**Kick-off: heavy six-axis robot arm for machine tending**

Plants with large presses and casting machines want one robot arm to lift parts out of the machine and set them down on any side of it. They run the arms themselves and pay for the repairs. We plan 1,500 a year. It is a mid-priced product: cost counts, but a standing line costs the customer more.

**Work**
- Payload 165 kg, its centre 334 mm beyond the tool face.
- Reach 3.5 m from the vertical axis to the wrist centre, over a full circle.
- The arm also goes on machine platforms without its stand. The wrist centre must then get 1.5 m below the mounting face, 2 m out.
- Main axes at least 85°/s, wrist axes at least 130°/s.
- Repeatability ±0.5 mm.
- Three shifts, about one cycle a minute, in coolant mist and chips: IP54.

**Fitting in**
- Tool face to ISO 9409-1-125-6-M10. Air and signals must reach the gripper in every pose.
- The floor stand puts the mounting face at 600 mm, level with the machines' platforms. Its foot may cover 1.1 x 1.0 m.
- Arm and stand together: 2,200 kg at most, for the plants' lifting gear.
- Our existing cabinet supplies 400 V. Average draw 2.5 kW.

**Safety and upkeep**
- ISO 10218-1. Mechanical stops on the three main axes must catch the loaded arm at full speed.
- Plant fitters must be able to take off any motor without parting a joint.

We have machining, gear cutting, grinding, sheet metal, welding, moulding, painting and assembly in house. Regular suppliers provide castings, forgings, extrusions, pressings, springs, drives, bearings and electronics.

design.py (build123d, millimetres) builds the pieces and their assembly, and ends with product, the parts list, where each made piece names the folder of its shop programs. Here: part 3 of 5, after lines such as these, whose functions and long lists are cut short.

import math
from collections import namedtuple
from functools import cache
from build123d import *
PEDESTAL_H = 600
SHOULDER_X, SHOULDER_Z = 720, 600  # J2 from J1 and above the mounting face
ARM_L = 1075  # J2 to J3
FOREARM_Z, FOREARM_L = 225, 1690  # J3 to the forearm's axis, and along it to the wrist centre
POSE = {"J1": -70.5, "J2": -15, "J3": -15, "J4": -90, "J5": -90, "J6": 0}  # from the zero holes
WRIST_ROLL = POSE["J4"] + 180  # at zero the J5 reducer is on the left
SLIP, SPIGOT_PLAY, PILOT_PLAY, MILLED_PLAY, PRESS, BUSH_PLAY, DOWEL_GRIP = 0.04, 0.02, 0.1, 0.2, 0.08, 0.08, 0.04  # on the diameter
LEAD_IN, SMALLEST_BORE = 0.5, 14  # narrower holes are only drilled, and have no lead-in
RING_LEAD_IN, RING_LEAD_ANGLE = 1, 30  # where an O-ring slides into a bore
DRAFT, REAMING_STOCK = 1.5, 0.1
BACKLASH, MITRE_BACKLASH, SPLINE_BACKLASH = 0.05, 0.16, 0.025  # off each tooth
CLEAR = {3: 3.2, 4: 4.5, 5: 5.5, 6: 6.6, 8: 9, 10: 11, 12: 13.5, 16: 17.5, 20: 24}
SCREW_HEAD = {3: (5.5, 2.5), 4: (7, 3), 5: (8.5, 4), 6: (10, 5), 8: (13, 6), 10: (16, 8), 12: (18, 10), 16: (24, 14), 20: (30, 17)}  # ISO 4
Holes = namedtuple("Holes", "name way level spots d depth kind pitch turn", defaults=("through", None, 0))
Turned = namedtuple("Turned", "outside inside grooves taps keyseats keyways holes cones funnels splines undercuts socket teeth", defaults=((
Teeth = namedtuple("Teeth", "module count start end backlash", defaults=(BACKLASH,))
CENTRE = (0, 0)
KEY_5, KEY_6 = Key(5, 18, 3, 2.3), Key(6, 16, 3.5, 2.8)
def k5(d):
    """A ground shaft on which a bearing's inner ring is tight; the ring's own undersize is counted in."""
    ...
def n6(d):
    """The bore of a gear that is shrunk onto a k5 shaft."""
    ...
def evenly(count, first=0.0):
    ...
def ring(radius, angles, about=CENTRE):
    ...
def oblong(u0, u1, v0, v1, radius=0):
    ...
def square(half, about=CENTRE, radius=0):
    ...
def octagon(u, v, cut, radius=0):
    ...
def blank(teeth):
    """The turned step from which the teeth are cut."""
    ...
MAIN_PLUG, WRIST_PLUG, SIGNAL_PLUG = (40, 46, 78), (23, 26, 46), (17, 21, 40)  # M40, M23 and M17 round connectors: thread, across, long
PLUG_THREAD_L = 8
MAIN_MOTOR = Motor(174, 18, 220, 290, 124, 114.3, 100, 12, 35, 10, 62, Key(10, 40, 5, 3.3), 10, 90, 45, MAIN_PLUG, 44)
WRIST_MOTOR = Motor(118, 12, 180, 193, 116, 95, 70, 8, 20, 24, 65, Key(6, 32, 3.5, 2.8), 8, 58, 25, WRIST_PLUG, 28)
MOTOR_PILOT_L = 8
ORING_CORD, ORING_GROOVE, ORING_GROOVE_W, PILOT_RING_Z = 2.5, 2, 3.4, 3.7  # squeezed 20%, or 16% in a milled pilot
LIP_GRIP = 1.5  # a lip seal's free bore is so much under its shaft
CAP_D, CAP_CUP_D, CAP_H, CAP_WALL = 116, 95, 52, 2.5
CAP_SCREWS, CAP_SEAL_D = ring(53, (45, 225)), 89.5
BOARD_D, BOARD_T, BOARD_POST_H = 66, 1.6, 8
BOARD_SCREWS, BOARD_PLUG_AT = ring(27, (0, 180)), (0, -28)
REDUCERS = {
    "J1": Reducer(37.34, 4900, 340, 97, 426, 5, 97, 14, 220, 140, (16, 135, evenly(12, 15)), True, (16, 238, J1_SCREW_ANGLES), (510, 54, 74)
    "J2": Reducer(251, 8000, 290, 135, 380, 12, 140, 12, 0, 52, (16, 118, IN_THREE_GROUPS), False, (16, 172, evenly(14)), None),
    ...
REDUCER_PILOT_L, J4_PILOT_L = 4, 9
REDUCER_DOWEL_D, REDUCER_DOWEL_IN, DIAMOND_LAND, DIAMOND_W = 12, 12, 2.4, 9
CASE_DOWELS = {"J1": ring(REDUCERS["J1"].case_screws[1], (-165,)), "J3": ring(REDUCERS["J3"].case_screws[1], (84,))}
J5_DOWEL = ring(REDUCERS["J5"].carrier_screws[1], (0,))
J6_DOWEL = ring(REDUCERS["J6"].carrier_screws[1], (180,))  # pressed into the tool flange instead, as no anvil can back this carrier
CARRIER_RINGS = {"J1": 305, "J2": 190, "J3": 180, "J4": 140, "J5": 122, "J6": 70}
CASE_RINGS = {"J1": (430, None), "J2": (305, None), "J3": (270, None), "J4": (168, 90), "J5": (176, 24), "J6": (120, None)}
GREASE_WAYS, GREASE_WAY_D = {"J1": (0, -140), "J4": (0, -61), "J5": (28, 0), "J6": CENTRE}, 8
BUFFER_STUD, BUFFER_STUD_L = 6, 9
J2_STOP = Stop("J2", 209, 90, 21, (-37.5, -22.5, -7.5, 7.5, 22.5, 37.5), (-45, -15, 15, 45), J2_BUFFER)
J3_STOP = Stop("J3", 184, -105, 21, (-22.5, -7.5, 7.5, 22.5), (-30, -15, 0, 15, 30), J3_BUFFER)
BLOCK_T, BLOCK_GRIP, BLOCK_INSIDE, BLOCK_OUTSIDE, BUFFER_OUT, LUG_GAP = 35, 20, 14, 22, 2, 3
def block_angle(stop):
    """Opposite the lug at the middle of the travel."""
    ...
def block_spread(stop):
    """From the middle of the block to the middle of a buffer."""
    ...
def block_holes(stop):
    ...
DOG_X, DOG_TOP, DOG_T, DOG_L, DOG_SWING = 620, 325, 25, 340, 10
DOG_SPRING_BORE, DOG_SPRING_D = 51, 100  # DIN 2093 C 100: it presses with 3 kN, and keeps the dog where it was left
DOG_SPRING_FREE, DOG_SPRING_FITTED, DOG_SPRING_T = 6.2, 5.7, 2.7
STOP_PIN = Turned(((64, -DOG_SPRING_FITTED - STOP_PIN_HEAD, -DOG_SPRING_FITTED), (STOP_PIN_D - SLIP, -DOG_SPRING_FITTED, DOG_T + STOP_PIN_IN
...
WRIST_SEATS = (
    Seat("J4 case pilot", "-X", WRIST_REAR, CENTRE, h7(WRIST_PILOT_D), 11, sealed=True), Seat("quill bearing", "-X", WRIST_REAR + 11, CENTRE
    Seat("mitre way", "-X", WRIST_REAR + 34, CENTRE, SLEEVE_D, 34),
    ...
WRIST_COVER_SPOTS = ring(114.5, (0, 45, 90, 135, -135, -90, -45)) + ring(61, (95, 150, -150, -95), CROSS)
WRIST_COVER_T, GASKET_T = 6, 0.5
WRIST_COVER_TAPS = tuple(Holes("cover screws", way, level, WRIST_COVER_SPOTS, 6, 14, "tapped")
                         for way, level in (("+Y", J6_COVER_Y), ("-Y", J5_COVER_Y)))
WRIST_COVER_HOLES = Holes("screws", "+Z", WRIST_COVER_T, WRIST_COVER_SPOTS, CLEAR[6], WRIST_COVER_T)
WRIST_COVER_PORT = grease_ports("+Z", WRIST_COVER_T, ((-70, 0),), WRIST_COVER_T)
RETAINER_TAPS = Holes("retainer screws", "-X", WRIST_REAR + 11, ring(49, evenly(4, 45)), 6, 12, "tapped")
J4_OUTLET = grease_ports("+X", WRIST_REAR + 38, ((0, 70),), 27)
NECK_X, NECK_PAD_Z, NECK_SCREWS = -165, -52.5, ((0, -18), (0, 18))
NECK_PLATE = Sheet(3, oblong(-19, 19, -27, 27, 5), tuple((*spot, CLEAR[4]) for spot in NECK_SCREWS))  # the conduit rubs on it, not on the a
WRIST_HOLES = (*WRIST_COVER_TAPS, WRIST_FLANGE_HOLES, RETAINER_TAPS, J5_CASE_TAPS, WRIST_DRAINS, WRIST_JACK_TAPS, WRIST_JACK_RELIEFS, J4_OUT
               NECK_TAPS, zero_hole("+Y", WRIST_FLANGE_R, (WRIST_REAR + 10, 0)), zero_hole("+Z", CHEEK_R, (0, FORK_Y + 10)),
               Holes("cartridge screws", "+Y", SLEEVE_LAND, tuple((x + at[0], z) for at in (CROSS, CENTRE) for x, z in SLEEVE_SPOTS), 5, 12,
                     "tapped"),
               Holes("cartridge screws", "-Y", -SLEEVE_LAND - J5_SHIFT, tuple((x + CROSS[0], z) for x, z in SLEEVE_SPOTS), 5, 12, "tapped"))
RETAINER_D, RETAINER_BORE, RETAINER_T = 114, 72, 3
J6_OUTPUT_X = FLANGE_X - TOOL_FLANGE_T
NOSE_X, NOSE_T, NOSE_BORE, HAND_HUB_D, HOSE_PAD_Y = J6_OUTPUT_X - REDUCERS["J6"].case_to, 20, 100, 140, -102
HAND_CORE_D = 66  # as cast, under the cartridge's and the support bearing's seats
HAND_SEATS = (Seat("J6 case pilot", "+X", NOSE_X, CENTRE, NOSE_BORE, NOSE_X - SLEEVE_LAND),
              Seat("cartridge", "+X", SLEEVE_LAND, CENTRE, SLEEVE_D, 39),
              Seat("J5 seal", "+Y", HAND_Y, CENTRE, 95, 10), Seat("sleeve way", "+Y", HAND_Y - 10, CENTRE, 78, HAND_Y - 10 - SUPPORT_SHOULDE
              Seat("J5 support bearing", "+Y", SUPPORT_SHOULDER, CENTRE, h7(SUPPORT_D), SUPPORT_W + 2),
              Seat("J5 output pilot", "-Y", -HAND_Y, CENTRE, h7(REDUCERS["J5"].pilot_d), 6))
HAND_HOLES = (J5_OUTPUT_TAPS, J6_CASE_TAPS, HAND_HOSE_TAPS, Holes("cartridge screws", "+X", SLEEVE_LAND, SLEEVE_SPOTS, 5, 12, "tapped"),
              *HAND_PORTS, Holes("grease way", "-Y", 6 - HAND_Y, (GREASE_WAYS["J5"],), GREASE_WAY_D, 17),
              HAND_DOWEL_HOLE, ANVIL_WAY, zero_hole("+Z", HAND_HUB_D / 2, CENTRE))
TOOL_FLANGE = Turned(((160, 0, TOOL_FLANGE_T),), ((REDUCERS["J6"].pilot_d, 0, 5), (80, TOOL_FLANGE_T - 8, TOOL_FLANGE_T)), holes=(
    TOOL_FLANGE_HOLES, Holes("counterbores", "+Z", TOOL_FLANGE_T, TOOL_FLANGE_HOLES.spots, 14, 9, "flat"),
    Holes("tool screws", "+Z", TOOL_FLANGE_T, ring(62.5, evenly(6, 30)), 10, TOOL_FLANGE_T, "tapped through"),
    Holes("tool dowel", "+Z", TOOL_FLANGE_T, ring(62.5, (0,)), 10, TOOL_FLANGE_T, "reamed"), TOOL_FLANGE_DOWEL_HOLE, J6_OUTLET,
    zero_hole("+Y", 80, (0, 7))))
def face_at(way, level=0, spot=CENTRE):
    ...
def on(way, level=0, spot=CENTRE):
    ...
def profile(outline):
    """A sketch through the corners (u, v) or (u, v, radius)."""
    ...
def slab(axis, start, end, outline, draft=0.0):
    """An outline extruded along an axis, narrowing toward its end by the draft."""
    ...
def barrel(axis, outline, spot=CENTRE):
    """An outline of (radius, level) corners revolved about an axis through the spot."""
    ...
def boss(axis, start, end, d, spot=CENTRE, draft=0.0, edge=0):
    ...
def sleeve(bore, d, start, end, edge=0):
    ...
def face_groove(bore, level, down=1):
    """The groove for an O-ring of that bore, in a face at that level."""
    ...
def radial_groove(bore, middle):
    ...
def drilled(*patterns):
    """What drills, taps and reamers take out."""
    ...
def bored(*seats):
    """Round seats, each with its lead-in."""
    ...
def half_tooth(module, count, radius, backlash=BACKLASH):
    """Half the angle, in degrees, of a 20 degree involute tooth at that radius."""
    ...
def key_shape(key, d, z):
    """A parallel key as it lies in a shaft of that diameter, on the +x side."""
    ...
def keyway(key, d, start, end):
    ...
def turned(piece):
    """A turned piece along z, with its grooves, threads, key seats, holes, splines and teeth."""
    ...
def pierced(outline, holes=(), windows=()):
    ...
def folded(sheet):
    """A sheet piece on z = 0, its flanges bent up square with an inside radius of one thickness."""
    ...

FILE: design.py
@cache
def balancer_housing_body():
    with BuildPart() as body:
        add(barrel("X", ((0, CAN_REAR), (REAR_COVER_D / 2 + 4, CAN_REAR), (CAN_D / 2, CAN_REAR + 6, 34), (CAN_D / 2, CAN_JOINT - 3),
                         (CAN_D / 2 - 3, CAN_JOINT), (0, CAN_JOINT))))
        for side in (1, -1):
            add(boss("Y", side * 160, side * TRUNNION_Y, TRUNNION_D, draft=12))
        for spot in LIFT_BOSSES:
            add(boss("Z", 150, LIFT_BOSS_Z, 41, spot, 2, 3))
    return body.part


def balancer_housing_rooms():
    bore, floor = CAN_D / 2 - CAN_WALL, CAN_REAR + CAN_END_T
    return [barrel("X", ((0, CAN_REAR - 80), (55, CAN_REAR - 80), (55, floor), (bore, floor, 26), (bore, -85, 20), (CAN_SPIGOT_D / 2, -50, 20),
                         (CAN_SPIGOT_D / 2, 50, 20), (bore, 85, 20),
                         (bore, CAN_JOINT - 80, 20), (CAN_SPIGOT_D / 2, CAN_JOINT - 45, 20), (CAN_SPIGOT_D / 2, CAN_JOINT + 80),
                         (0, CAN_JOINT + 80)))]


def make_balancer_housing():
    with BuildPart() as part:
        add(balancer_housing_body())
        add(balancer_housing_rooms(), mode=Mode.SUBTRACT)
        add(bored(*CAN_SEATS), mode=Mode.SUBTRACT)
        add(drilled(*CAN_HOLES), mode=Mode.SUBTRACT)
    return part.part


@cache
def front_cap_body():
    floor, spigot, inner = CAN_FRONT - CAN_END_T, (CAN_PILOT_D - PILOT_PLAY) / 2, INNER_SPRING.outer / 2 - INNER_SPRING.wire
    with BuildPart() as body:
        add(barrel("X", ((0, GUIDE_BOSS_X), (54, GUIDE_BOSS_X), (56, floor, 4), (inner - 18, floor), (inner - 16, floor - 12, 2),
                         (inner - 4, floor - 12, 2), (inner - 2, floor), (159, floor), (161, CAN_JOINT - 6), (spigot, CAN_JOINT - 6), (spigot, CAN_JOINT),
                         (CAN_D / 2, CAN_JOINT), (CAN_D / 2 + 1, CAN_FRONT - CAN_NOSE_R), (CAN_D / 2, CAN_FRONT, CAN_NOSE_R), (60, CAN_FRONT),
                         (58, CAN_FRONT + 2), (0, CAN_FRONT + 2))))
    return body.part


def make_front_cap():
    with BuildPart() as part:
        add(front_cap_body())
        with BuildSketch(Plane.YZ.offset(FRONT_CAP_SCREW_HOLES.level)):
            with PolarLocations(CAN_SCREW_R + CAP_POCKET_W / 2, len(CAN_SCREW_ANGLES), CAN_SCREW_ANGLES[0]):
                SlotCenterToCenter(CAP_POCKET_W, CAP_POCKET_W)
        extrude(amount=CAN_FRONT - FRONT_CAP_SCREW_HOLES.level, mode=Mode.SUBTRACT)
        add(bored(*FRONT_CAP_SEATS), mode=Mode.SUBTRACT)
        add(drilled(*FRONT_CAP_HOLES), mode=Mode.SUBTRACT)
    return part.part


@cache
def spring_seat_body():
    """Two steps centre the springs; the back is dished round the nut's boss."""
    back, inner, outer = -SPRING_SEAT_T, INNER_SPRING.outer / 2 - INNER_SPRING.wire, OUTER_SPRING.outer / 2 - OUTER_SPRING.wire
    with BuildPart() as body:
        add(barrel("Z", ((0, 0), (inner - 3, 0, 3), (inner - 2, -10), (outer - 3, -10, 3), (outer - 2, -20), (155, -20), (154, back, 3),
                         (112, back, 6), (80, -21, 10), (40, -21, 6), (34, back), (0, back))))
    return body.part


def make_spring_seat():
    with BuildPart() as part:
        add(spring_seat_body())
        add(bored(SPRING_SEAT_BORE), mode=Mode.SUBTRACT)
        add(drilled(SPRING_SEAT_VENTS), mode=Mode.SUBTRACT)
    return part.part


@cache
def rod_eye_body():
    with BuildPart() as body:
        add(barrel("Y", ((0, -EYE_W / 2), (EYE_D / 2 - 1, -EYE_W / 2, 3), (EYE_D / 2, 0), (EYE_D / 2 - 1, EYE_W / 2), (0, EYE_W / 2))))
        add(barrel("X", ((0, -EYE_SHANK_L), (EYE_SHANK_D / 2, -EYE_SHANK_L), (EYE_SHANK_D / 2, -58, 10), (EYE_W / 2 - 3, -42), (0, -42))))
    return body.part

def make_rod_eye():
    with BuildPart() as part:
        add(rod_eye_body())
        add(bored(*EYE_SEATS), mode=Mode.SUBTRACT)
        add(boss("Y", PIVOT_BEARING_W / 2, PIVOT_BEARING_W / 2 + EYE_GROOVE_W, EYE_GROOVE_D), mode=Mode.SUBTRACT)
        add(drilled(EYE_TAP, EYE_LOCK_TAP), mode=Mode.SUBTRACT)
    return part.part


def gearbox_outline(inset=0):
    y, top, bottom = GEARBOX_Y - inset, GEARBOX_TOP - inset, GEARBOX_BOTTOM + inset
    return ((y, top, 14), (0, top + 3), (-y, top, 14), (-y, 200, 40), (23 - y, bottom, 14), (0, bottom - 3), (y - 23, bottom, 14), (y, 200, 40))


@cache
def elbow_housing_body():
    with BuildPart() as body:
        add(barrel("Y", ((0, ELBOW_BACK), (184, ELBOW_BACK, 20), (184, ELBOW_FACE - 30, 4), (ELBOW_FLANGE_D / 2, ELBOW_FACE - 28, 4),
                         (ELBOW_FLANGE_D / 2, ELBOW_FACE), (0, ELBOW_FACE))))
        add(slab("Y", ELBOW_BACK + 2, J3_MOTOR_Y, square(J3_MOTOR_PAD, radius=12), 5))
        add(slab("X", GEARBOX_REAR + 2, GEARBOX_FRONT, gearbox_outline()))
        add([slab("X", GEARBOX_REAR, GEARBOX_REAR + 4, square(MOTOR_PAD, spot, 3)) for spot in WRIST_MOTORS_AT])
        # gusset and rib under the gearbox
        add(slab("Y", ELBOW_BACK + 4, 80, ((0, 0), (125, -128), (GEARBOX_FRONT - 6, 60, 40), (GEARBOX_FRONT - 6, 130), (100, 130)), DRAFT))
        add(slab("X", ELBOW_RIB_X, ELBOW_RIB_X + ELBOW_RIB_T, ((-100, 100), (70, -15), (70, 100))))
    return body.part


def elbow_housing_rooms():
    """Bosses keep every thread out of the grease"""
    with BuildPart() as room:
        add(slab("X", GEARBOX_REAR + GEARBOX_END_T, GEARBOX_FRONT - GEARBOX_END_T, gearbox_outline(12)))
        add([boss("X", GEARBOX_FRONT, GEARBOX_FRONT - 34, 26, spot, edge=6) for spot in FOREARM_TAPS.spots], mode=Mode.SUBTRACT)
        add([boss("Y", GEARBOX_Y, GEARBOX_Y - 21, 20, spot, edge=5) for spot in ELBOW_CLAMP_TAPS.spots], mode=Mode.SUBTRACT)
        add(boss("Y", ELBOW_BACK + 12, ELBOW_FACE, REDUCERS["J3"].case_d + 24), mode=Mode.SUBTRACT)
    return [room.part]


def make_elbow_housing():
    with BuildPart() as part:
        add(elbow_housing_body())
        add(elbow_housing_rooms(), mode=Mode.SUBTRACT)
        add(bored(*ELBOW_SEATS), mode=Mode.SUBTRACT)
        add(face_groove(FOREARM_RING, 0).moved(on("+X", GEARBOX_FRONT, AXIS)), mode=Mode.SUBTRACT)
        add(drilled(*ELBOW_HOLES), mode=Mode.SUBTRACT)
    return part.part


@cache
def forearm_body():
    root, r, drum = GEARBOX_FRONT + FOREARM_FLANGE_T, TUBE_D / 2, WRIST_DRUM_D / 2
    with BuildPart() as body:
        add(boss("X", GEARBOX_FRONT - 6, GEARBOX_FRONT, FOREARM_SPIGOT_D - SPIGOT_PLAY))
        add(slab("X", GEARBOX_FRONT, root, oblong(-FOREARM_FLANGE, FOREARM_FLANGE, -FOREARM_FLANGE, FOREARM_FLANGE, 16)))
        add(barrel("X", ((0, root), (94, root), (r + 4, root + 50, 120), (r, 1282, 70), (drum, 1346, 30), (drum, FOREARM_END), (0, FOREARM_END))))
        add([boss("Z", r - 10, RAIL_Z, 40, spot, 8) for spot in RAIL_BOSSES])
        add(boss("Z", 20 - drum, FOREARM_PORT.level, 32, FOREARM_PORT.spots[0], 8))
    return body.part


def forearm_rooms():
    """Inside."""
    root, bore, wall = GEARBOX_FRONT + FOREARM_FLANGE_T, TUBE_D / 2 - TUBE_WALL, J4_CARRIER_X - 40
    return [barrel("X", ((0, GEARBOX_FRONT - 90), (46.5, GEARBOX_FRONT - 90), (46.5, root - 4), (bore + 6, root, 6), (bore + 6, J4_HUB_X - 10, 6),
                         (49, J4_HUB_X - 5), (44.5, J4_HUB_X - 5), (44.5, J4_HUB_X + 16), (bore + 4, J4_HUB_X + 22, 6), (bore, 1287, 60), (84, wall, 5), (43, wall),
                         (43, FOREARM_END + 80), (0, FOREARM_END + 80)))]


def make_forearm():
    with BuildPart() as part:
        add(forearm_body())
        add(forearm_rooms(), mode=Mode.SUBTRACT)
        add(bored(*FOREARM_SEATS), mode=Mode.SUBTRACT)
        add(drilled(*FOREARM_HOLES), mode=Mode.SUBTRACT)
    return part.part


def cheek_outline(large=CHEEK_R, small=CHEEK_TAIL_R, waist=20):
    """Round the side gear and its pinion."""
    x = (CROSS[0] ** 2 + (large + waist) ** 2 - (small + waist) ** 2) / (2 * CROSS[0])
    blend, tail = Vector(x, math.sqrt((large + waist) ** 2 - x ** 2)), Vector(CROSS)
    ends = blend * (large / (large + waist)), tail + (blend - tail) * (small / (small + waist))
    with BuildSketch() as sketch:
        with BuildLine():
            for end, tip in zip(ends, (large, CROSS[0] - small)):
                ThreePointArc(end, (tip, 0), (end.X, -end.Y))
            mirror(RadiusArc(*ends, waist), Plane.XZ)
        make_face()
    return sketch.sketch


def cheek(start, end, *sizes):
    with BuildPart() as part:
        extrude(face_at("-Y", max(start, end)) * cheek_outline(*sizes), abs(end - start))
    return part.part


@cache
def wrist_body_body():
    front = WRIST_REAR + WRIST_FLANGE_T
    with BuildPart() as body:
        add(barrel("X", ((0, WRIST_REAR), (WRIST_FLANGE_R, WRIST_REAR), (WRIST_FLANGE_R, front), (84, front, 4), (51, front + 22, 15), (51, CROSS[0]),
                         (0, CROSS[0]))))
        add(boss("X", front - 1, J4_OUTLET.level, 22, *J4_OUTLET.spots, 3))
        add(slab("Z", -38, NECK_PAD_Z, oblong(NECK_X - 24, NECK_X + 24, -32, 32, 8), 5))
        add(boss("Y", -FORK_Y, FORK_Y, 104, CROSS))
        add(cheek(FORK_Y, J6_COVER_Y))
        add(cheek(-FORK_Y, J5_COVER_Y))
    return body.part


def wrist_body_rooms():
    inside = (SIDE_ROOM_D / 2 - 1, 55, 12)
    return [cheek(SLEEVE_LAND + 3, J6_COVER_Y + 30, *inside), cheek(-SLEEVE_LAND - J5_SHIFT - 3, J5_COVER_Y - 30, inside[0] - 2, *inside[1:]),
            boss("Y", -82, 43, 82, CROSS)]


def make_wrist_body():
    with BuildPart() as part:
        add(wrist_body_body())
        add(wrist_body_rooms(), mode=Mode.SUBTRACT)
        add(bored(*WRIST_SEATS), mode=Mode.SUBTRACT)
        add(drilled(*WRIST_HOLES), mode=Mode.SUBTRACT)
    return part.part


@cache
def tilting_housing_body():
    neck, nose = HAND_Y - 1, REDUCERS["J6"].flange[0] / 2
    with BuildPart() as body:
        add(boss("Y", -HAND_Y, HAND_Y, HAND_HUB_D))
        add(barrel("X", ((0, 0), (neck, 0), (neck, NOSE_X - NOSE_T, 4), (nose, NOSE_X - NOSE_T, 3), (nose, NOSE_X), (0, NOSE_X))))
        add(slab("X", NOSE_X - NOSE_T, NOSE_X, ((HOSE_PAD_Y, -32), (HOSE_PAD_Y, 32), (-70, 45), (-70, -45))))
    return body.part


def tilting_housing_rooms():
    throat, mouth = HAND_CORE_D / 2, HAND_Y + 30
    return [barrel("Y", ((0, -38), (36, -38, 8), (36, 18), (throat, 24), (throat, mouth), (0, mouth))), boss("X", 0, NOSE_X + 30, HAND_CORE_D)]


def make_tilting_housing():
    with BuildPart() as part:
        add(tilting_housing_body())
        add(tilting_housing_rooms(), mode=Mode.SUBTRACT)
        add(bored(*HAND_SEATS), mode=Mode.SUBTRACT)
        add(drilled(*HAND_HOLES), mode=Mode.SUBTRACT)
    return part.part


# ================================================================ turned pieces and gears
def make_cable_pipe():
    return turned(CABLE_PIPE)


def make_centre_gear():
    return turned(CENTRE_GEAR)


def make_j1_pinion():
    return turned(J1_PINION)


def make_wrist_pinion():
    return turned(WRIST_PINION)


def make_j4_pinion():
    return turned(J4_PINION)


def make_j4_gear():
    return turned(J4_GEAR)


def make_j5_gear():
    return turned(J5_GEAR)


def make_j6_gear():
    return turned(J6_GEAR)


def make_side_pinion():
    return turned(SIDE_PINION)


def make_side_gear():
    return turned(SIDE_GEAR)


def make_j5_quill():
    return turned(J5_QUILL)


def make_j6_quill():
    return turned(J6_QUILL)


def make_mitre_shaft():
    return turned(MITRE_SHAFT)


def make_j5_cross_shaft():
    return turned(J5_CROSS_SHAFT)


def make_cartridge_sleeve():
    return turned(CARTRIDGE_SLEEVE)


def make_bearing_spacer():
    return turned(BEARING_SPACER)


def make_quill_spacer():
    return turned(QUILL_SPACER)


def make_tool_flange():
    return turned(TOOL_FLANGE)


def make_balancer_rod():
    return turned(BALANCER_ROD)


def make_rod_guide():
    return turned(ROD_GUIDE)


def make_stop_pin():
    return turned(STOP_PIN)


def make_pivot_pin():
    return turned(PIVOT_PIN)


def make_pivot_cap():
    return turned(PIVOT_CAP)


def make_crank_pin():
    return turned(CRANK_PIN)


def make_eye_spacer():
    return turned(EYE_SPACER)


def drive_shaft(shaft):
    """Each end has a nose that finds the socket, a spline with pointed teeth, and a neck in which the hob runs out."""
    length, shoulder = shaft.length, STEADY_X - shaft.start
    spline = Teeth(shaft.module, shaft.count, SPLINE_NOSE, SPLINE_END, SPLINE_BACKLASH)
    tip_d, neck = blank(spline)[0], neck_d(shaft)
    end = ((neck, 0, SPLINE_NOSE), blank(spline), (neck, SPLINE_END, SPLINE_NECK))
    shank = (((shaft.d, SPLINE_NECK, shoulder), (shaft.journal_d - SPIGOT_PLAY, shoulder, length - SPLINE_NECK)) if shaft.journal_d
             else ((shaft.d, SPLINE_NECK, length - SPLINE_NECK),))
    return Turned((*end, *shank, *((d, length - far, length - near) for d, near, far in end[::-1])), ((shaft.bore, 0, length),) * (shaft.bore > 0),
                  cones=tuple((at, d) for z, d in ((SPLINE_NOSE, neck), (SPLINE_END, tip_d), (SPLINE_NECK, tip_d)) for at in (z, length - z)),
                  splines=(spline, spline._replace(start=length - SPLINE_END, end=length - SPLINE_NOSE)))


def make_j4_shaft():
    return turned(drive_shaft(J4_SHAFT))


def make_j5_shaft():
    return turned(drive_shaft(J5_SHAFT))


def make_j6_shaft():
    return turned(drive_shaft(J6_SHAFT))


@cache
def plain_ring(bore, d, length, holes=(), hole_d=0):
    with BuildPart() as part:
        with BuildSketch():
            Circle(d / 2)
            if bore:
                Circle(bore / 2, mode=Mode.SUBTRACT)
            if holes:
                with Locations(*holes):
                    Circle(hole_d / 2, mode=Mode.SUBTRACT)
        extrude(amount=length)
    return part.part


def make_outer_spring():
    return plain_ring(OUTER_SPRING.outer - 2 * OUTER_SPRING.wire, OUTER_SPRING.outer, OUTER_SPRING.fitted)


def make_inner_spring():
    return plain_ring(INNER_SPRING.outer - 2 * INNER_SPRING.wire, INNER_SPRING.outer, INNER_SPRING.fitted)


# ================================================================ plate and sheet
def make_pedestal_foot():
    return folded(PEDESTAL_FOOT)


def make_pedestal_side():
    return folded(PEDESTAL_SIDE)


def make_pedestal_end():
    return folded(PEDESTAL_END)


def make_pedestal_top():
    with BuildPart() as part:
        add(folded(PEDESTAL_TOP))
        add([slab("Z", PAD_T, PLATE_T, oblong(*sorted((x0, x1)), *sorted((y0, y1)), 10)) for (x0, y0), (x1, y1) in PEDESTAL_PADS], mode=Mode.SUBTRACT)
    return part.part


def make_stop_dog():
    with BuildPart() as part:
        add(folded(STOP_DOG))
        add(bored(DOG_BORE), mode=Mode.SUBTRACT)
    return part.part


def block_outline(stop):
    """Part of a ring about the joint's axis, its ends square to the buffers."""
    spread, reach = block_spread(stop), 2 * stop.r
    apex = (stop.buffer.length / 2 / math.sin(math.radians(spread)), 0)
    with BuildSketch() as sketch:
        Circle(stop.r + BLOCK_OUTSIDE)
        Circle(stop.r - BLOCK_INSIDE, mode=Mode.SUBTRACT)
        add(profile((apex, *ring(reach, (-spread, 0, spread), apex))), mode=Mode.INTERSECT)
    return sketch.sketch


def stop_block(stop):
    with BuildPart() as part:
        extrude(block_outline(stop), BLOCK_T)
        add(drilled(*block_holes(stop)), mode=Mode.SUBTRACT)
    return part.part


def make_stop_block():
    return stop_block(J2_STOP)


def make_elbow_stop_block():
    return stop_block(J3_STOP)


def make_sleeve_strip():
    return folded(SLEEVE_STRIP)


def make_neck_plate():
    return folded(NECK_PLATE)


def make_guide_plate():
    return plain_ring(ROD_D + 1, 110, GUIDE_PLATE_T, GUIDE_TAPS.spots, CLEAR[8])


def make_grip_plate():
    return folded(GRIP_PLATE)


def make_connector_panel():
    return folded(CONNECTOR_PANEL)


def make_panel_gasket():
    return folded(PANEL_GASKET)


def make_turret_cover():
    return folded(TURRET_COVER)


def make_harness_clamp():
    return folded(HARNESS_CLAMP)


def make_arm_cover():
    return folded(ARM_COVER)


def make_hose_rail():
    return folded(HOSE_RAIL)


def make_valve_guard():
    return folded(VALVE_GUARD)


def make_rear_cover():
    return plain_ring(0, REAR_COVER_D, REAR_COVER_T, CAN_COVER_TAPS.spots, CLEAR[6])


def make_gear_washer():
    return plain_ring(*GEAR_WASHER)


def make_cartridge_shim():
    return plain_ring(SLEEVE_D + 1.5, SLEEVE_FLANGE_D, SHIM_T, SLEEVE_SPOTS, CLEAR[5])


def make_retainer():
    return plain_ring(RETAINER_BORE, RETAINER_D, RETAINER_T, RETAINER_TAPS.spots, CLEAR[6])


def wrist_cover_sketch():
    with BuildSketch() as sketch:
        add(cheek_outline())
        with Locations(*WRIST_COVER_SPOTS):
            Circle(CLEAR[6] / 2, mode=Mode.SUBTRACT)
    return sketch.sketch

def make_wrist_cover():
    with BuildPart() as part:
        extrude(cheek_outline(), WRIST_COVER_T)
        add(drilled(WRIST_COVER_HOLES, WRIST_COVER_PORT), mode=Mode.SUBTRACT)
    return part.part


def make_wrist_gasket():
    with BuildPart() as part:
        with BuildSketch():
            add(wrist_cover_sketch())
            add(cheek_outline(SIDE_ROOM_D / 2, 54, 30), mode=Mode.SUBTRACT)
        extrude(amount=GASKET_T)
    return part.part


# ================================================================ encoder
def make_encoder_cap():
    r, lean = CAP_CUP_D / 2, CAP_H * math.tan(math.radians(4))
    with BuildPart() as part:
        add(barrel("Z", ((r - CAP_WALL - 0.1, 1.8), (r - CAP_WALL + RING_LEAD_IN, 0), (CAP_D / 2, 0), (CAP_D / 2 - 0.1, 3), (r, 3, 1),
                         (r - lean, CAP_H, 9), (0, CAP_H), (0, CAP_H - CAP_WALL), (r - lean - CAP_WALL, CAP_H - CAP_WALL, 6.5))))
        with Locations(*CAP_SCREWS):
            Cylinder(CLEAR[4] / 2, 8, mode=Mode.SUBTRACT)
    return part.part


def make_encoder_board():
    return plain_ring(0, BOARD_D, BOARD_T, BOARD_SCREWS, CLEAR[3])


# ================================================================ bought units
def motor_bearings_at(motor):
    """Where the rotor's two bearings begin; they are 12 wide."""
    return (-14, 60 - motor.length)


def motor_sockets(motor):
    """The seats of the power and the signal plug: they point outward on a main motor, rearward on a wrist motor."""
    side, apart = motor.square / 2, (-motor.plug_spacing / 2, motor.plug_spacing / 2)
    if motor is MAIN_MOTOR:
        return [on("+X", side + 16, (y, 40 - motor.body_l)) for y in apart]
    return [on("-Z", 95 - motor.body_l, (side + 15, y)) for y in apart]


@cache
def make_motor_housing(motor):
    """The flange's face lies on z = 0, the shaft points to +z."""
    side, (front, rear) = motor.square / 2, motor_bearings_at(motor)
    seat, shaft, room = motor.journal_d / 2 + 12, motor.journal_d / 2 + 0.05, side - 7
    with BuildPart() as part:
        add(slab("Z", 0, -motor.flange_t, octagon(side, side, 7)))
        add(slab("Z", 0, -motor.body_l, octagon(side, side, 0.58 * side)))
        add(boss("Z", -motor.body_l, -motor.length, motor.tail_d))
        add(boss("Z", 0, MOTOR_PILOT_L, motor.pilot_d - SPIGOT_PLAY, edge=LEAD_IN))
        add(sleeve(80, CAP_SEAL_D - 0.9, -motor.length - 7, -motor.length))
        add([radial_groove(d - 2 * ORING_GROOVE, z) for d, z in ((motor.pilot_d, PILOT_RING_Z), (CAP_SEAL_D, -motor.length - PILOT_RING_Z))],
            mode=Mode.SUBTRACT)
        add([boss("Z", -motor.length, -motor.length - BOARD_POST_H, 6.5, spot) for spot in BOARD_SCREWS])
        if motor is MAIN_MOTOR:
            add(slab("X", side - 12, side + 16, oblong(-47, 36, 15 - motor.body_l, 65 - motor.body_l, 4)))
        else:
            add(slab("Z", 95 - motor.body_l, 125 - motor.body_l, oblong(side - 5, side + 29, -28, 28, 4)))
        for at, (thread, *_) in zip(motor_sockets(motor), (motor.plug, SIGNAL_PLUG)):
            add(boss("Z", 0, PLUG_THREAD_L, thread).moved(at))
        add(barrel("Z", ((0, 9), (shaft, 9), (shaft, front + 12), (seat, front + 12), (seat, -22), (room, -22), (room, rear + 15), (seat, rear + 15),
                         (seat, rear), (seat - 4, rear), (seat - 4, rear - 5),
                         (44, rear - 5), (44, 14 - motor.length), (6, 14 - motor.length), (6, -motor.length - 1), (0, -motor.length - 1))),
            mode=Mode.SUBTRACT)
        add(drilled(Holes("flange", "+Z", 0, ring(motor.bolt_r, evenly(4, 45)), CLEAR[motor.bolt], motor.flange_t), *motor_taps(motor)),
            mode=Mode.SUBTRACT)
    return part.part


def motor_taps(motor):
    return (Holes("cap", "-Z", -motor.length, [(u, -v) for u, v in CAP_SCREWS], 4, 10, "flat"),
            Holes("board", "-Z", -motor.length - BOARD_POST_H, BOARD_SCREWS, 3, 8, "flat"))


@cache
def make_motor_stator(motor):
    with BuildPart() as part:
        add(sleeve(motor.rotor_d + 1.5, motor.square - 14, motor_bearings_at(motor)[1] + 17, -24, 3))
    return part.part


@cache
def make_motor_brake(motor):
    with BuildPart() as part:
        add(sleeve(motor.shaft_d + 0.2, 88, 16 - motor.length, motor_bearings_at(motor)[1] - 5))
    return part.part


@cache
def make_motor_bearing(motor):
    return plain_ring(motor.journal_d + SLIP, motor.journal_d + 24, 12)


def rotor_tap(motor):
    return Holes("end thread", "+Z", motor.shaft_l, (CENTRE,), motor.end_thread, 24, "flat")


@cache
def make_motor_rotor(motor):
    """Its rear end carries the encoder's magnet."""
    front, rear = motor_bearings_at(motor)
    steps = ((8, -motor.length - 5, 15 - motor.length), (motor.shaft_d, 15 - motor.length, rear), (motor.journal_d, rear, rear + 12.05),
             (motor.journal_d + 7, rear + 12.05, rear + 30),
             (motor.rotor_d, rear + 30, -36), (motor.journal_d + 7, -36, front - 0.05), (motor.journal_d, front - 0.05, motor.shoulder),
             (motor.shaft_d - SLIP if motor is MAIN_MOTOR else k5(motor.shaft_d), motor.shoulder, motor.shaft_l))
    with BuildPart() as part:
        add(turned(Turned(steps)))
        add(key_shape(motor.key, motor.shaft_d, motor.shoulder + 5 + motor.key.length / 2))
        add(drilled(rotor_tap(motor)), mode=Mode.SUBTRACT)
    return part.part


@cache
def make_plug(size):
    thread, d, length = size
    with BuildPart() as part:
        add(barrel("Z", ((thread / 2, 0), (d / 2, 0), (d / 2, length - 14), (d / 2 - 4, length - 10), (d / 2 - 4, length), (0, length),
                         (0, PLUG_THREAD_L + 1), (thread / 2, PLUG_THREAD_L + 1))))
    return part.part


def main_bearings_at(unit):
    """Where a reducer's two angular-contact bearings begin."""
    return (unit.case_from + 8, unit.carrier_l - 3 - 1.5 * unit.race)


def case_holes(joint):
    unit = REDUCERS[joint]
    thread, *circle = unit.case_screws
    if unit.flange:
        _, start, end = unit.flange
        return Holes("case screws", "+Z", end, ring(*circle), thread if joint == "J1" else CLEAR[thread], end - start, "flat")
    return Holes("case screws", "+Z", unit.case_to, ring(*circle), thread, 2 * thread, "flat")


def carrier_holes(joint):
    unit = REDUCERS[joint]
    thread, *circle = unit.carrier_screws
    if unit.through:
        return Holes("carrier screws", "+Z", unit.carrier_l - thread - 1, ring(*circle), CLEAR[thread], unit.carrier_l)
    return Holes("carrier screws", "-Z", 0, ring(*circle), thread, 2 * thread, "flat")


def dowel_seats(way, level, spots):
    return Holes("dowels", way, level, spots, REDUCER_DOWEL_D - DOWEL_GRIP, REDUCER_DOWEL_IN, "flat")


def make_reducer_case(joint):
    unit, (ring_bore, ring_z) = REDUCERS[joint], CASE_RINGS[joint]
    with BuildPart() as part:
        add(sleeve(unit.carrier_d + 2, unit.case_d - SPIGOT_PLAY, unit.case_from, unit.case_to, LEAD_IN))
        if unit.flange:
            add(sleeve(unit.case_d - 10, unit.flange[0] - SPIGOT_PLAY, *unit.flange[1:]))
        if joint == "J1":
            add(sleeve(398, unit.case_d, unit.flange[2], unit.case_to), mode=Mode.SUBTRACT)
        if joint == "J4":
            add(sleeve(unit.carrier_d + 2, WRIST_PILOT_D - SPIGOT_PLAY, unit.case_to, unit.case_to + J4_PILOT_L))
            r, z = unit.case_d / 2, unit.case_from
            add(barrel("Z", ((r - 3.5, z), (r, z), (r, z + 7.5))), mode=Mode.SUBTRACT)  # lead-in for the drum's seal
        if joint == "J6":
            add(sleeve(60, unit.case_d - 4, unit.carrier_l + 1, unit.case_to))
            add(sleeve(60, NOSE_BORE - SPIGOT_PLAY, unit.case_to, unit.case_to + REDUCER_PILOT_L))
        add([sleeve(0, unit.carrier_d + 2 * unit.race, z, z + 1.5 * unit.race) for z in main_bearings_at(unit)], mode=Mode.SUBTRACT)
        add(sleeve(0, unit.carrier_d + 12, unit.case_from, unit.case_from + 6), mode=Mode.SUBTRACT)
        add(radial_groove(ring_bore, ring_z) if ring_z else face_groove(ring_bore, case_holes(joint).level), mode=Mode.SUBTRACT)
        add(drilled(case_holes(joint)), mode=Mode.SUBTRACT)
        if joint in CASE_DOWELS:
            add(drilled(dowel_seats("+Z", case_holes(joint).level, CASE_DOWELS[joint])), mode=Mode.SUBTRACT)
    return part.part


def make_reducer_carrier(joint):
    unit = REDUCERS[joint]
    with BuildPart() as part:
        add(sleeve(0, unit.carrier_d - SLIP, 0, unit.carrier_l))
        if unit.pilot_d:
            add(boss("Z", 0, -REDUCER_PILOT_L, unit.pilot_d - SPIGOT_PLAY, edge=LEAD_IN))
        else:
            add(sleeve(0, 150, 0, 3), mode=Mode.SUBTRACT)  # grease way
        if unit.through:  # the input shaft runs in the carrier's own bearings
            add(sleeve(0, unit.input_d + 0.1, -5, unit.carrier_l), mode=Mode.SUBTRACT)
            add(sleeve(0, unit.input_d + 13, 24.95, 45.05), mode=Mode.SUBTRACT)
        else:
            add(sleeve(0, unit.input_d + 2, 20 if joint == "J6" else 0, unit.carrier_l), mode=Mode.SUBTRACT)
        add([sleeve(unit.carrier_d - unit.race - SLIP, unit.case_d, z - 0.05, z + 1.5 * unit.race + 0.05) for z in main_bearings_at(unit)],
            mode=Mode.SUBTRACT)
        add(face_groove(CARRIER_RINGS[joint], 0, -1), mode=Mode.SUBTRACT)
        if joint in GREASE_WAYS:
            add(boss("Z", -REDUCER_PILOT_L, unit.carrier_l, GREASE_WAY_D + 1, GREASE_WAYS[joint]), mode=Mode.SUBTRACT)
        if joint == "J5":
            add(drilled(dowel_seats("-Z", 0, J5_DOWEL)), mode=Mode.SUBTRACT)
        if joint == "J6":
            add(drilled(Holes("dowel", "-Z", 0, J6_DOWEL, REDUCER_DOWEL_D, REDUCER_DOWEL_IN + 1, "flat")), mode=Mode.SUBTRACT)
        holes = carrier_holes(joint)
        add(drilled(holes), mode=Mode.SUBTRACT)
        if unit.through:
            add(drilled(holes._replace(level=unit.carrier_l, d=SCREW_HEAD[unit.carrier_screws[0]][0] + 2, depth=unit.carrier_l - holes.level,
                                       kind="flat")), mode=Mode.SUBTRACT)
    return part.part


@cache
def make_reducer_bearing(joint):
    unit = REDUCERS[joint]
    return plain_ring(unit.carrier_d - unit.race, unit.carrier_d + 2 * unit.race, 1.5 * unit.race)


def make_reducer_input(joint):
    """Its teeth mesh with the gears on the crankshafts."""
    d = REDUCERS[joint].input_d
    collar = (d + 12, 25, 45)
    top = CENTRE_GEAR.inside[0][2] - BASE_H
    seat = CARTRIDGE_END + J5_SHIFT - HAND_Y
    main = Turned(((d, MAIN_MOTOR.shoulder, 121),), (*MAIN_SOCKET, (18, INPUT_SCREW_Z, 121)), keyways=MAIN_KEYWAY, undercuts=(KEYWAY_RELIEF,))
    shape = {
        "J1": Turned(((d, 10, 25), collar, (d - SLIP, 45, top)), ((104, 10, top),)), "J2": main, "J3": main,
        "J4": socketed(Turned(((d, -SOCKET_L, 25), collar, (d, 45, 70)), ((54, 0, QUILL_SEAL_Z), (QUILL_SEAL[1] - PRESS, QUILL_SEAL_Z, 70)),
                              cones=((-SOCKET_L, d - 5),)), J4_INPUT_SOCKET),
        "J5": Turned(((d, 10, 25), collar, (d, 45, seat), (k5(20), seat, seat + 19))),
        "J6": Turned(((26, 0, 3), (d, 3, 97)), ((n6(20), 0, 21), (CLEAR[8], 21, 25), (15, 25, 97)), keyways=((KEY_6, 20, 0, 20),)),
    }[joint]
    with BuildPart() as part:
        add(turned(shape))
        if joint == "J5":
            add(key_shape(KEY_6, 20, seat + 9.5))
        if joint in INPUT_TAPS:
            add(drilled(INPUT_TAPS[joint]), mode=Mode.SUBTRACT)
    return part.part


INPUT_TAPS = {"J1": Holes("centre gear", "+Z", CENTRE_GEAR.inside[0][2] - BASE_H, CENTRE_GEAR_HOLES.spots, 8, 16, "flat"),
              "J5": Holes("side gear", "+Z", CARTRIDGE_END + J5_SHIFT - HAND_Y + 19, (CENTRE,), 8, 17, "flat")}


@cache
def make_mitre_gear(gear):
    """A hardened and lapped stock mitre gear, the apex of its cone at the origin."""
    m, cone = gear.module, gear.module * gear.count / 2 * math.sqrt(2)
    inner = (cone - gear.face) / cone

    def heel(height):  # radius and z on the back cone, so far above the pitch line
        return ((cone + height) / math.sqrt(2), (cone - height) / math.sqrt(2))

    virtual = gear.count * math.sqrt(2)
    flank = [(heel(h * m), math.radians(half_tooth(m, virtual, cone + h * m, MITRE_BACKLASH)) * (cone + h * m) - 0.02)
             for h in (-1.6, -0.6, 0, 0.5, 0.95)]
    section = [Vector(r, side * half, z) for side in (1, -1) for (r, z), half in flank[::side]]
    root, back = heel(-1.25 * m), heel(-2.5 * m)
    toe = (root[0] * inner, root[1] * inner)
    with BuildPart() as part:
        add(barrel("Z", ((gear.bore / 2, gear.front), (toe[0] - max(0.5, gear.front - toe[1]), gear.front), toe, root, back, (gear.hub_d / 2, back[1]),
                         (gear.hub_d / 2, gear.back - 1), (gear.bore / 2 + 4, gear.back - 1), (gear.bore / 2 + 4, gear.back),
                         (gear.bore / 2, gear.back, LEAD_IN))))
        tooth = Solid.make_loft([Wire.make_polygon([p * size for p in section]) for size in (0.998, inner + 0.01)])
        add([tooth.moved(Rot(0, 0, angle)) for angle in evenly(gear.count)])
        add(keyway(gear.key, gear.bore, gear.front, gear.back), mode=Mode.SUBTRACT)
    return part.part


def ball_track(bore, d, width, play=0):
    return sleeve(bore + 0.2 * (d - bore) + play, d - 0.2 * (d - bore) - play, width / 4 + play / 2, 3 * width / 4 - play / 2)


@cache
def make_inner_ring(bore, d, width):
    with BuildPart() as part:
        add(sleeve(bore, bore + 0.32 * (d - bore), 0, width, min(LEAD_IN, (d - bore) / 20)))
        add(ball_track(bore, d, width), mode=Mode.SUBTRACT)
    return part.part


@cache
def make_outer_race(bore, d, width):
    with BuildPart() as part:
        add(sleeve(d - 0.32 * (d - bore), d, 0, width, min(LEAD_IN, (d - bore) / 20)))
        add(ball_track(bore, d, width), mode=Mode.SUBTRACT)
    return part.part


@cache
def make_ball_cage(bore, d, width):
    with BuildPart() as part:
        add(ball_track(bore, d, width, SLIP))
    return part.part


@cache
def make_outer_ring(bore, d, width):
    """With the rolling elements and their cage, which stands back from the faces."""
    with BuildPart() as part:
        add([make_outer_race(bore, d, width), make_ball_cage(bore, d, width)])
        add(sleeve(bore + 0.32 * (d - bore) + SLIP, d - 0.1 * (d - bore), 0.5, width - 0.5))
    return part.part


@cache
def make_lip_seal(shaft, d, width):
    r, outer = (shaft - LIP_GRIP) / 2, d / 2
    with BuildPart() as part:
        add(barrel("Z", ((r + 1, 0), (outer, 0), (outer, width), (outer - 2, width), (outer - 2, 2), (r + 2.5, 2), (r + 2.5, width - 0.5),
                         (r + 1.2, width - 0.5), (r, 0.72 * width))))
    return part.part


@cache
def make_o_ring(bore, cord=ORING_CORD):
    with BuildPart() as part:
        Torus((bore + cord) / 2, cord / 2)
    return part.part


def hexagon(across, start, end):
    return slab("Z", start, end, ring(across / math.sqrt(3), evenly(6)))


@cache
def make_screw(d, length):
    head, key = SCREW_HEAD[d]
    with BuildPart() as part:
        add(barrel("Z", ((0, -length), (d / 2 - 0.5, -length), (d / 2, 0.5 - length), (d / 2, 0), (head / 2, 0), (head / 2, 0.9 * d),
                         (head / 2 - 0.1 * d, d), (0, d))))
        add(hexagon(key, 0.45 * d, d), mode=Mode.SUBTRACT)
    return part.part


@cache
def make_nut(d, across, height, collar=0):
    with BuildPart() as part:
        add(hexagon(across, 0, height))
        if collar:
            add(boss("Z", height, height + collar, 0.94 * across, draft=20))
        Hole(d / 2)
    return part.part


@cache
def make_anchor():
    """What stands above the floor: stud, washer and nut."""
    with BuildPart() as part:
        add(boss("Z", 0, PLATE_T + 40, 20, edge=1))
        add(boss("Z", PLATE_T, PLATE_T + 3, 37))
        add(hexagon(30, PLATE_T + 3, PLATE_T + 21))
    return part.part


@cache
def make_key(key):
    return key_shape(key, 0, 0)


def make_circlip(bore, d, t):
    with BuildPart() as part:
        add(sleeve(bore, d, 0, t))
        add(slab("Z", 0, t, oblong(-d / 18, d / 18, -d, 0)), mode=Mode.SUBTRACT)
    return part.part


@cache
def make_dowel(d, length):
    return turned(Turned(((d, 0, length),), cones=((0, 0.85 * d), (length, 0.85 * d))))


@cache
def make_diamond_pin():
    """Its lands lie along y."""
    head_d = REDUCER_DOWEL_D - PILOT_PLAY
    flank = ((DIAMOND_LAND / 2, -head_d / 2), (DIAMOND_W / 2, 0), (DIAMOND_LAND / 2, head_d / 2), (0, head_d))
    with BuildPart() as part:
        add(boss("Z", 0, REDUCER_DOWEL_IN, head_d))
        chamfer(part.edges().sort_by(Axis.Z)[-1], 2 * LEAD_IN)
        add(slab("Z", 0, REDUCER_DOWEL_IN, [(side * x, side * y) for side in (1, -1) for x, y in flank]), mode=Mode.INTERSECT)
        add(boss("Z", 0, -REDUCER_DOWEL_IN, REDUCER_DOWEL_D))
        chamfer(part.edges().sort_by(Axis.Z)[0], LEAD_IN)
    return part.part


def make_steady_jacket(name, tube):
    """Rubber round a steady's outer ring, tapered to enter the tube."""
    _, d, width = BEARINGS[name][1]
    r, outer = d / 2, (tube.bore + JACKET_SQUEEZE) / 2
    with BuildPart() as part:
        add(barrel("Z", ((r, 0), (r - 0.8, 0), (r - 0.8, -3), (outer - 1, -3), (outer, -1), (outer, width + 1), (outer - 1, width + 3), (r - 0.8, width + 3),
                         (r - 0.8, width), (r, width))))
    return part.part


@cache
def make_pipe_bush():
    r = PIPE_BORE / 2
    with BuildPart() as part:
        add(barrel("Z", ((r - 2.5, -12), (r - 0.5, -12), (r, -11), (r, 0), (r + 4, 0), (r + 4, 4, 1), (r - 2.5, 4, 4))))
    return part.part


def make_cable_tie(deep):
    """Closed round the bundle; its top lies on y = 0."""
    half = TIE_HALF_W - 0.6
    inside, outside = (((-half - t, t, 1 + t), (-half - t, -deep - t, 26 + t), (half + t, -deep - t, 26 + t), (half + t, t, 1 + t)) for t in (0, 1.2))
    with BuildPart() as part:
        extrude(pierced(outside, windows=(inside,)), 2.4, both=True)
        add(slab("Z", -4, 4, oblong(half, half + 5, -18, -10, 1)))
    return part.part


def make_dog_spring():
    cone, bore, r = DOG_SPRING_FITTED - DOG_SPRING_T, DOG_SPRING_BORE / 2, DOG_SPRING_D / 2
    with BuildPart() as part:
        add(barrel("Z", ((bore, 0), (bore + 0.7, 0), (r, cone), (r, DOG_SPRING_FITTED), (r - 0.7, DOG_SPRING_FITTED), (bore, DOG_SPRING_T))))
    return part.part


@cache
def make_grease_nipple():
    with BuildPart() as part:
        add(barrel("Z", ((0, -5.5), (5, -5.5), (5, 3), (2.6, 5), (2.6, 7), (3.25, 8.5, 1), (2, 10.5), (0, 10.5))))
        add(hexagon(11, 0, 3))
    return part.part


@cache
def make_set_screw(d, length):
    with BuildPart() as part:
        add(barrel("Z", ((0, -length), (0.4 * d, -length), (d / 2, 0.1 * d - length), (d / 2, 0), (0, 0))))
        add(hexagon(d / 2, -0.4 * length, 0), mode=Mode.SUBTRACT)
    return part.part


@cache
def make_buffer(buffer):
    r, stud = buffer.d / 2, BUFFER_STUD / 2
    with BuildPart() as part:
        add(barrel("Z", ((0, -BUFFER_STUD_L), (stud, -BUFFER_STUD_L), (stud, 0), (r, 0), (r, buffer.length, 1), (0, buffer.length))))
    return part.part


SOCKET_TAPS = Holes("screws", "-Z", 0, SOCKET_SCREWS, 4, 6, "through")
BATTERY_TAPS = Holes("screws", "-Z", 0, BATTERY_SCREWS, 4, 6, "through")


def make_socket():
    """Its flange lies against the panel's inside, on z = 0."""
    with BuildPart() as part:
        add(slab("Z", 0, 6, oblong(-SOCKET_HALF - 14, SOCKET_HALF + 14, -22, 22, 3)))
        add(slab("Z", -24, 30, oblong(0.5 - SOCKET_HALF, SOCKET_HALF - 0.5, -17, 17, 3)))
        add(slab("Z", -15, -13, oblong(-10, 10, -17.4, 17.4)))  # latch noses
        add(sleeve(TRUNKS[0][2], TRUNKS[0][2] + 3, 30, 50))  # cable clamp
        add(drilled(SOCKET_TAPS), mode=Mode.SUBTRACT)
    return part.part


def make_hood():
    with BuildPart() as part:
        add(slab("Z", -8, -72, oblong(-SOCKET_HALF - 4, SOCKET_HALF + 4, -21.5, 21.5, 5)))
        add(slab("Z", -8, -24, oblong(0.4 - SOCKET_HALF, SOCKET_HALF - 0.4, -17.1, 17.1, 3)), mode=Mode.SUBTRACT)
        add(slab("Z", -15.1, -12.9, oblong(-10.5, 10.5, -17.6, 17.6)), mode=Mode.SUBTRACT)
    return part.part


def make_battery_box():
    with BuildPart() as part:
        add(slab("Z", 0, 6, oblong(-53, 53, -45, 45, 3)))
        add(slab("Z", -10, 70, oblong(-38, 38, -38, 38, 6)))
        add(drilled(BATTERY_TAPS), mode=Mode.SUBTRACT)
    return part.part


def make_fuse_holder():
    with BuildPart() as part:
        add(barrel("Z", ((0, -8), (7.5, -8, 1), (7.5, 0), (6, 0), (6, 12), (5, 12), (5, 32), (0, 32))))
    return part.part


@cache
def make_earth_lug():
    with BuildPart() as part:
        add(plain_ring(6.4, 12, 1))
        add(slab("Z", 0, 1, oblong(4, 12, -3, 3)))
        add(slab("X", 11, 19, oblong(-3, 3, 0, 6, 2)))
    return part.part


def make_trunk_grommet():
    t = GRIP_PLATE.t
    with BuildPart() as part:
        add([boss("Z", 0, -4, 88, draft=45), slab("Z", 0, t, GROMMET_WINDOW), boss("Z", t, t + 12, 90, edge=2)])
        add([boss("Z", -5, t + 13, d, (x, y)) for x, y, d in TRUNKS], mode=Mode.SUBTRACT)
    return part.part


def make_air_inlet():
    with BuildPart() as part:
        add(barrel("Z", ((4, -22), (8.5, -22), (8.5, 0), (8, 0), (8, 18), (4, 18))))
        add(hexagon(19, -6, 0))
        Hole(4)
    return part.part


def make_box_grommet(hole):
    """Squeezed between its line and the hole; its wide lip lies on z = 0, and the narrow one snaps through."""
    with BuildPart() as part:
        add(sleeve(hole.d - 2 * GROMMET_WALL, hole.d + GROMMET_LIP, -hole.depth - GROMMET_LIP, GROMMET_LIP, 1.5))
        add(sleeve(hole.d, hole.d + 2 * GROMMET_LIP, 0, GROMMET_LIP))
        add(sleeve(hole.d + 2 * GROMMET_SQUEEZE, 2 * hole.d, -hole.depth, 0), mode=Mode.SUBTRACT)
    return part.part


def make_valve_terminal():
    with BuildPart() as part:
        add(slab("Z", 0, 8, oblong(-110, 110, -60, 60, 4)))
        add(slab("Z", 8, 80, oblong(-110, 110, -40, 40, 4)))
        with Locations((0, -50), (0, 50)):
            Hole(CLEAR[6] / 2)
    return part.part


def make_hose_holder(height=HOLDER_H, axis="X", ends=(8, 44), offset=0):
    """A ring on a short post; its swivelling insert grips the conduit's corrugations."""
    with BuildPart() as part:
        add(slab("Z", 0, 8, oblong(-10, 20, -32, 32, 4)))
        add(slab("X", 8, 20, oblong(-24, 24, 4, height - 36)))
        add(barrel(axis, oblong(HOSE_D / 2, 54, *ends, 5), (offset, height)))
        add(drilled(Holes("foot", "+Z", 8, ((0, -HOLDER_SCREW), (0, HOLDER_SCREW)), CLEAR[6], 8)), mode=Mode.SUBTRACT)
    return part.part


# ================================================================ where the links stand
BASE = Pos(0, 0, PEDESTAL_H)
TURRET = BASE * Rot(0, 0, 180 + POSE["J1"])
ARM = TURRET * Pos(SHOULDER_X, 0, SHOULDER_Z) * Rot(0, POSE["J2"], 0)
HOUSING = ARM * Pos(0, 0, ARM_L) * Rot(0, -POSE["J3"], 0)
FOREARM = HOUSING * Pos(0, 0, FOREARM_Z)
WRIST = FOREARM * Pos(FOREARM_L, 0, 0) * Rot(WRIST_ROLL, 0, 0)
HAND = WRIST * Rot(0, POSE["J5"], 0)
TOOL = HAND * on("+X", J6_OUTPUT_X) * Rot(0, 0, POSE["J6"])
BALANCER = TURRET * Pos(PIVOT[0], BALANCER_Y, PIVOT[1]) * Rot(0, BALANCER_TILT, 0)
ROD = BALANCER * on("+X", SEAT_X)
BOX = BASE * on("+X", BASE_REAR, (0, PANEL_Z))
PANEL = BASE * on("-X", BASE_REAR + PANEL_DEPTH, (0, PANEL_Z))
RAIL = FOREARM * Pos(0, 0, RAIL_Z + RAIL_T)
HOSE_HOLDERS = [RAIL * Pos(HOLDER_X, 0, 0), HAND * on("-Y", HOSE_PAD_Y, (NOSE_X - NOSE_T / 2, 0))]
TRUNNIONS = [BALANCER * on(way) for way in ("+Y", "-Y")]
PIVOT_CAPS = [TURRET * on(taps.way, taps.level, PIVOT) for taps in PIVOT_CAP_TAPS]
CLAMPS = [TURRET * on("+Y", TURRET_COVER_TAPS.level - CLAMP_H, TURRET_CLAMP_AT) * Rot(0, 0, -TURRET_CLAMP_TILT),
          *(ARM * on("-Y", CHANNEL_Y + CLAMP_H, spot) for spot in ARM_CLAMPS_AT),
          HOUSING * on("-Y", GEARBOX_Y + CLAMP_H, ELBOW_CLAMP_AT) * Rot(0, 0, ELBOW_CLAMP_TILT)]
WRIST_SIDES = [WRIST * on(taps.way, taps.level) for taps in WRIST_COVER_TAPS]
DOG = TURRET * Pos(DOG_X, 0, DOG_TOP - DOG_T) * Rot(0, 0, 180 + DOG_SWING)
J1_BUFFERS = [TURRET * on(way, -side * YOKE_Y, (YOKE_X, J1_BUFFER_Z)) for way, side in (("+Y", 1), ("-Y", -1))]
STOP_BLOCKS = {stop: link * on("+Y", face, about) * Rot(0, 0, -block_angle(stop))
               for stop, link, face, about in ((J2_STOP, TURRET, SHOULDER_FACE, SHOULDER), (J3_STOP, HOUSING, ELBOW_FACE, CENTRE))}
GRIP = TURRET * on("+X", GRIP_X, (GRIP_Y, DECK_TOP + GRIP_H))
TIES = [TURRET * Pos(x, TURRET_COVER_TAPS.level + TURRET_COVER.t, z) * Rot(0, -TURRET_CLAMP_TILT, 0) for x, z in TURRET_TIES_AT]
GUIDE = BALANCER * on("+X", GUIDE_TAPS.level)
EYE = BALANCER * Pos(EYE_X, 0, 0)


def up(z):
    return Pos(0, 0, z)


def spin(angle):
    return Rot(0, 0, angle)


def over(z):
    """Upside down, at that height."""
    return Pos(0, 0, z) * Rot(180, 0, 0)


def in_mesh(bearing, turn, count, other_count):
    """The turn of a gear that stands at that bearing from a gear of count teeth."""
    return bearing + 180 + 180 / other_count + (bearing - turn) * count / other_count


MOTOR_AXES = [TURRET * on("-Z", J1_MOTOR_Z, J1_MOTOR_AT), TURRET * on("+Y", J2_MOTOR_Y, SHOULDER), HOUSING * on("+Y", J3_MOTOR_Y),
              *(HOUSING * on("+X", GEARBOX_REAR, spot) for spot in WRIST_MOTORS_AT)]
MOTOR_SIZES = [MAIN_MOTOR] * 3 + [WRIST_MOTOR] * 3
MOTORS = [axis * spin(turn) for axis, turn in zip(MOTOR_AXES, (180, 180, 90, 180, 180, 90))]  # every socket lies in the open
ROTORS = [axis * spin(turn)
          for axis, turn in zip(MOTOR_AXES, (90, 0, 0, *(in_mesh(angle, WRIST_ROLL, WRIST_GEAR_COUNT, WRIST_PINION_COUNT)
                                                         for angle in MOTOR_ANGLE.values())))]
CAPS = [at * over(-motor.length) for at, motor in zip(MOTORS, MOTOR_SIZES)]
BOARDS = [cap * over(BOARD_POST_H + BOARD_T) for cap in CAPS]
PLUGS = [[at * socket for socket in motor_sockets(motor)] for at, motor in zip(MOTORS, MOTOR_SIZES)]

CASES = {"J1": TURRET * up(BASE_H), "J2": TURRET * on("-Y", J2_OUTPUT_Y, SHOULDER), "J3": HOUSING * on("-Y", J3_OUTPUT_Y),
         "J4": WRIST * on("+X", J4_CARRIER_X - FOREARM_L), "J5": WRIST * on("-Y", -HAND_Y), "J6": HAND * on("-X", J6_OUTPUT_X)}
CARRIERS = {"J1": BASE * up(BASE_H), "J2": ARM * on("-Y", J2_OUTPUT_Y), "J3": ARM * on("-Y", J3_OUTPUT_Y, ELBOW) * spin(J3_OUTPUT_TURN),
            "J4": FOREARM * on("+X", J4_CARRIER_X), "J5": HAND * on("-Y", -HAND_Y), "J6": TOOL * over(0)}
STACK = FOREARM * on("+X") * spin(WRIST_ROLL)
QUILL = WRIST * on("-X", CROSS[0])
# the four bevel cartridges: J6 cross shaft, J6 pivot, J6 input, J5 cross shaft
SLEEVES = [WRIST * on("+Y", 0, CROSS), WRIST * on("+Y"), HAND * on("+X"), WRIST * on("-Y", -J5_SHIFT, CROSS)]
SMALL_HALF_PITCH, LARGE_HALF_PITCH = 180 / SMALL_MITRE.count, 180 / LARGE_MITRE.count
PIVOT_TURN, J5_INPUT_TURN = (in_mesh(0, turn, SIDE_PINION_TEETH.count, SIDE_GEAR_TEETH.count) for turn in (SMALL_HALF_PITCH, LARGE_HALF_PITCH))
SPINDLES = [at * spin(turn)
            for at, turn in zip(SLEEVES, (SMALL_HALF_PITCH, PIVOT_TURN, SMALL_HALF_PITCH + POSE["J5"] - PIVOT_TURN, LARGE_HALF_PITCH))]
J5_CROSS = SPINDLES[3] * up(-J5_SHIFT)
J5_INPUT = CASES["J5"] * spin(J5_INPUT_TURN)
SIDE_PINIONS = [SPINDLES[0] * up(CARTRIDGE_END), SPINDLES[3] * up(CARTRIDGE_END)]
SIDE_GEARS = [SPINDLES[1] * up(CARTRIDGE_END), J5_INPUT * up(CARTRIDGE_END + J5_SHIFT - HAND_Y)]
SMALL_MITRES = [*SPINDLES[:3], QUILL]
GEAR_WASHERS = [*(at * up(WRIST_MOTOR.shoulder + teeth.end)
                  for at, teeth in zip(ROTORS[3:], (LONG_PINION_TEETH, SHORT_PINION_TEETH, SHORT_PINION_TEETH))),
                *(at * up(SIDE_GEAR_TEETH.end) for at in SIDE_PINIONS + SIDE_GEARS)]
EARTH_LUGS = [BOX * on("+Z", BOX_LAND, *BOX_EARTH_HOLE.spots) * spin(180), PANEL * Pos(*EARTH_STUD_AT, CONNECTOR_PANEL.t) * spin(180)]
RING_SUNK = ORING_GROOVE - ORING_CORD / 2  # from a face to the middle of its O-ring
MITRE_WASHERS = [at * over(SMALL_MITRE.front) for at in SMALL_MITRES]


def key_places(key):
    seats = [*((at, MITRE_SHAFT.keyseats) for at in SPINDLES[:3]), (J5_CROSS, J5_CROSS_SHAFT.keyseats[::-1]),
             (QUILL, J6_QUILL.keyseats + J5_QUILL.keyseats)]
    return [at * Pos(d / 2, 0, z) for at, keyseats in seats for size, d, z in keyseats if size is key]
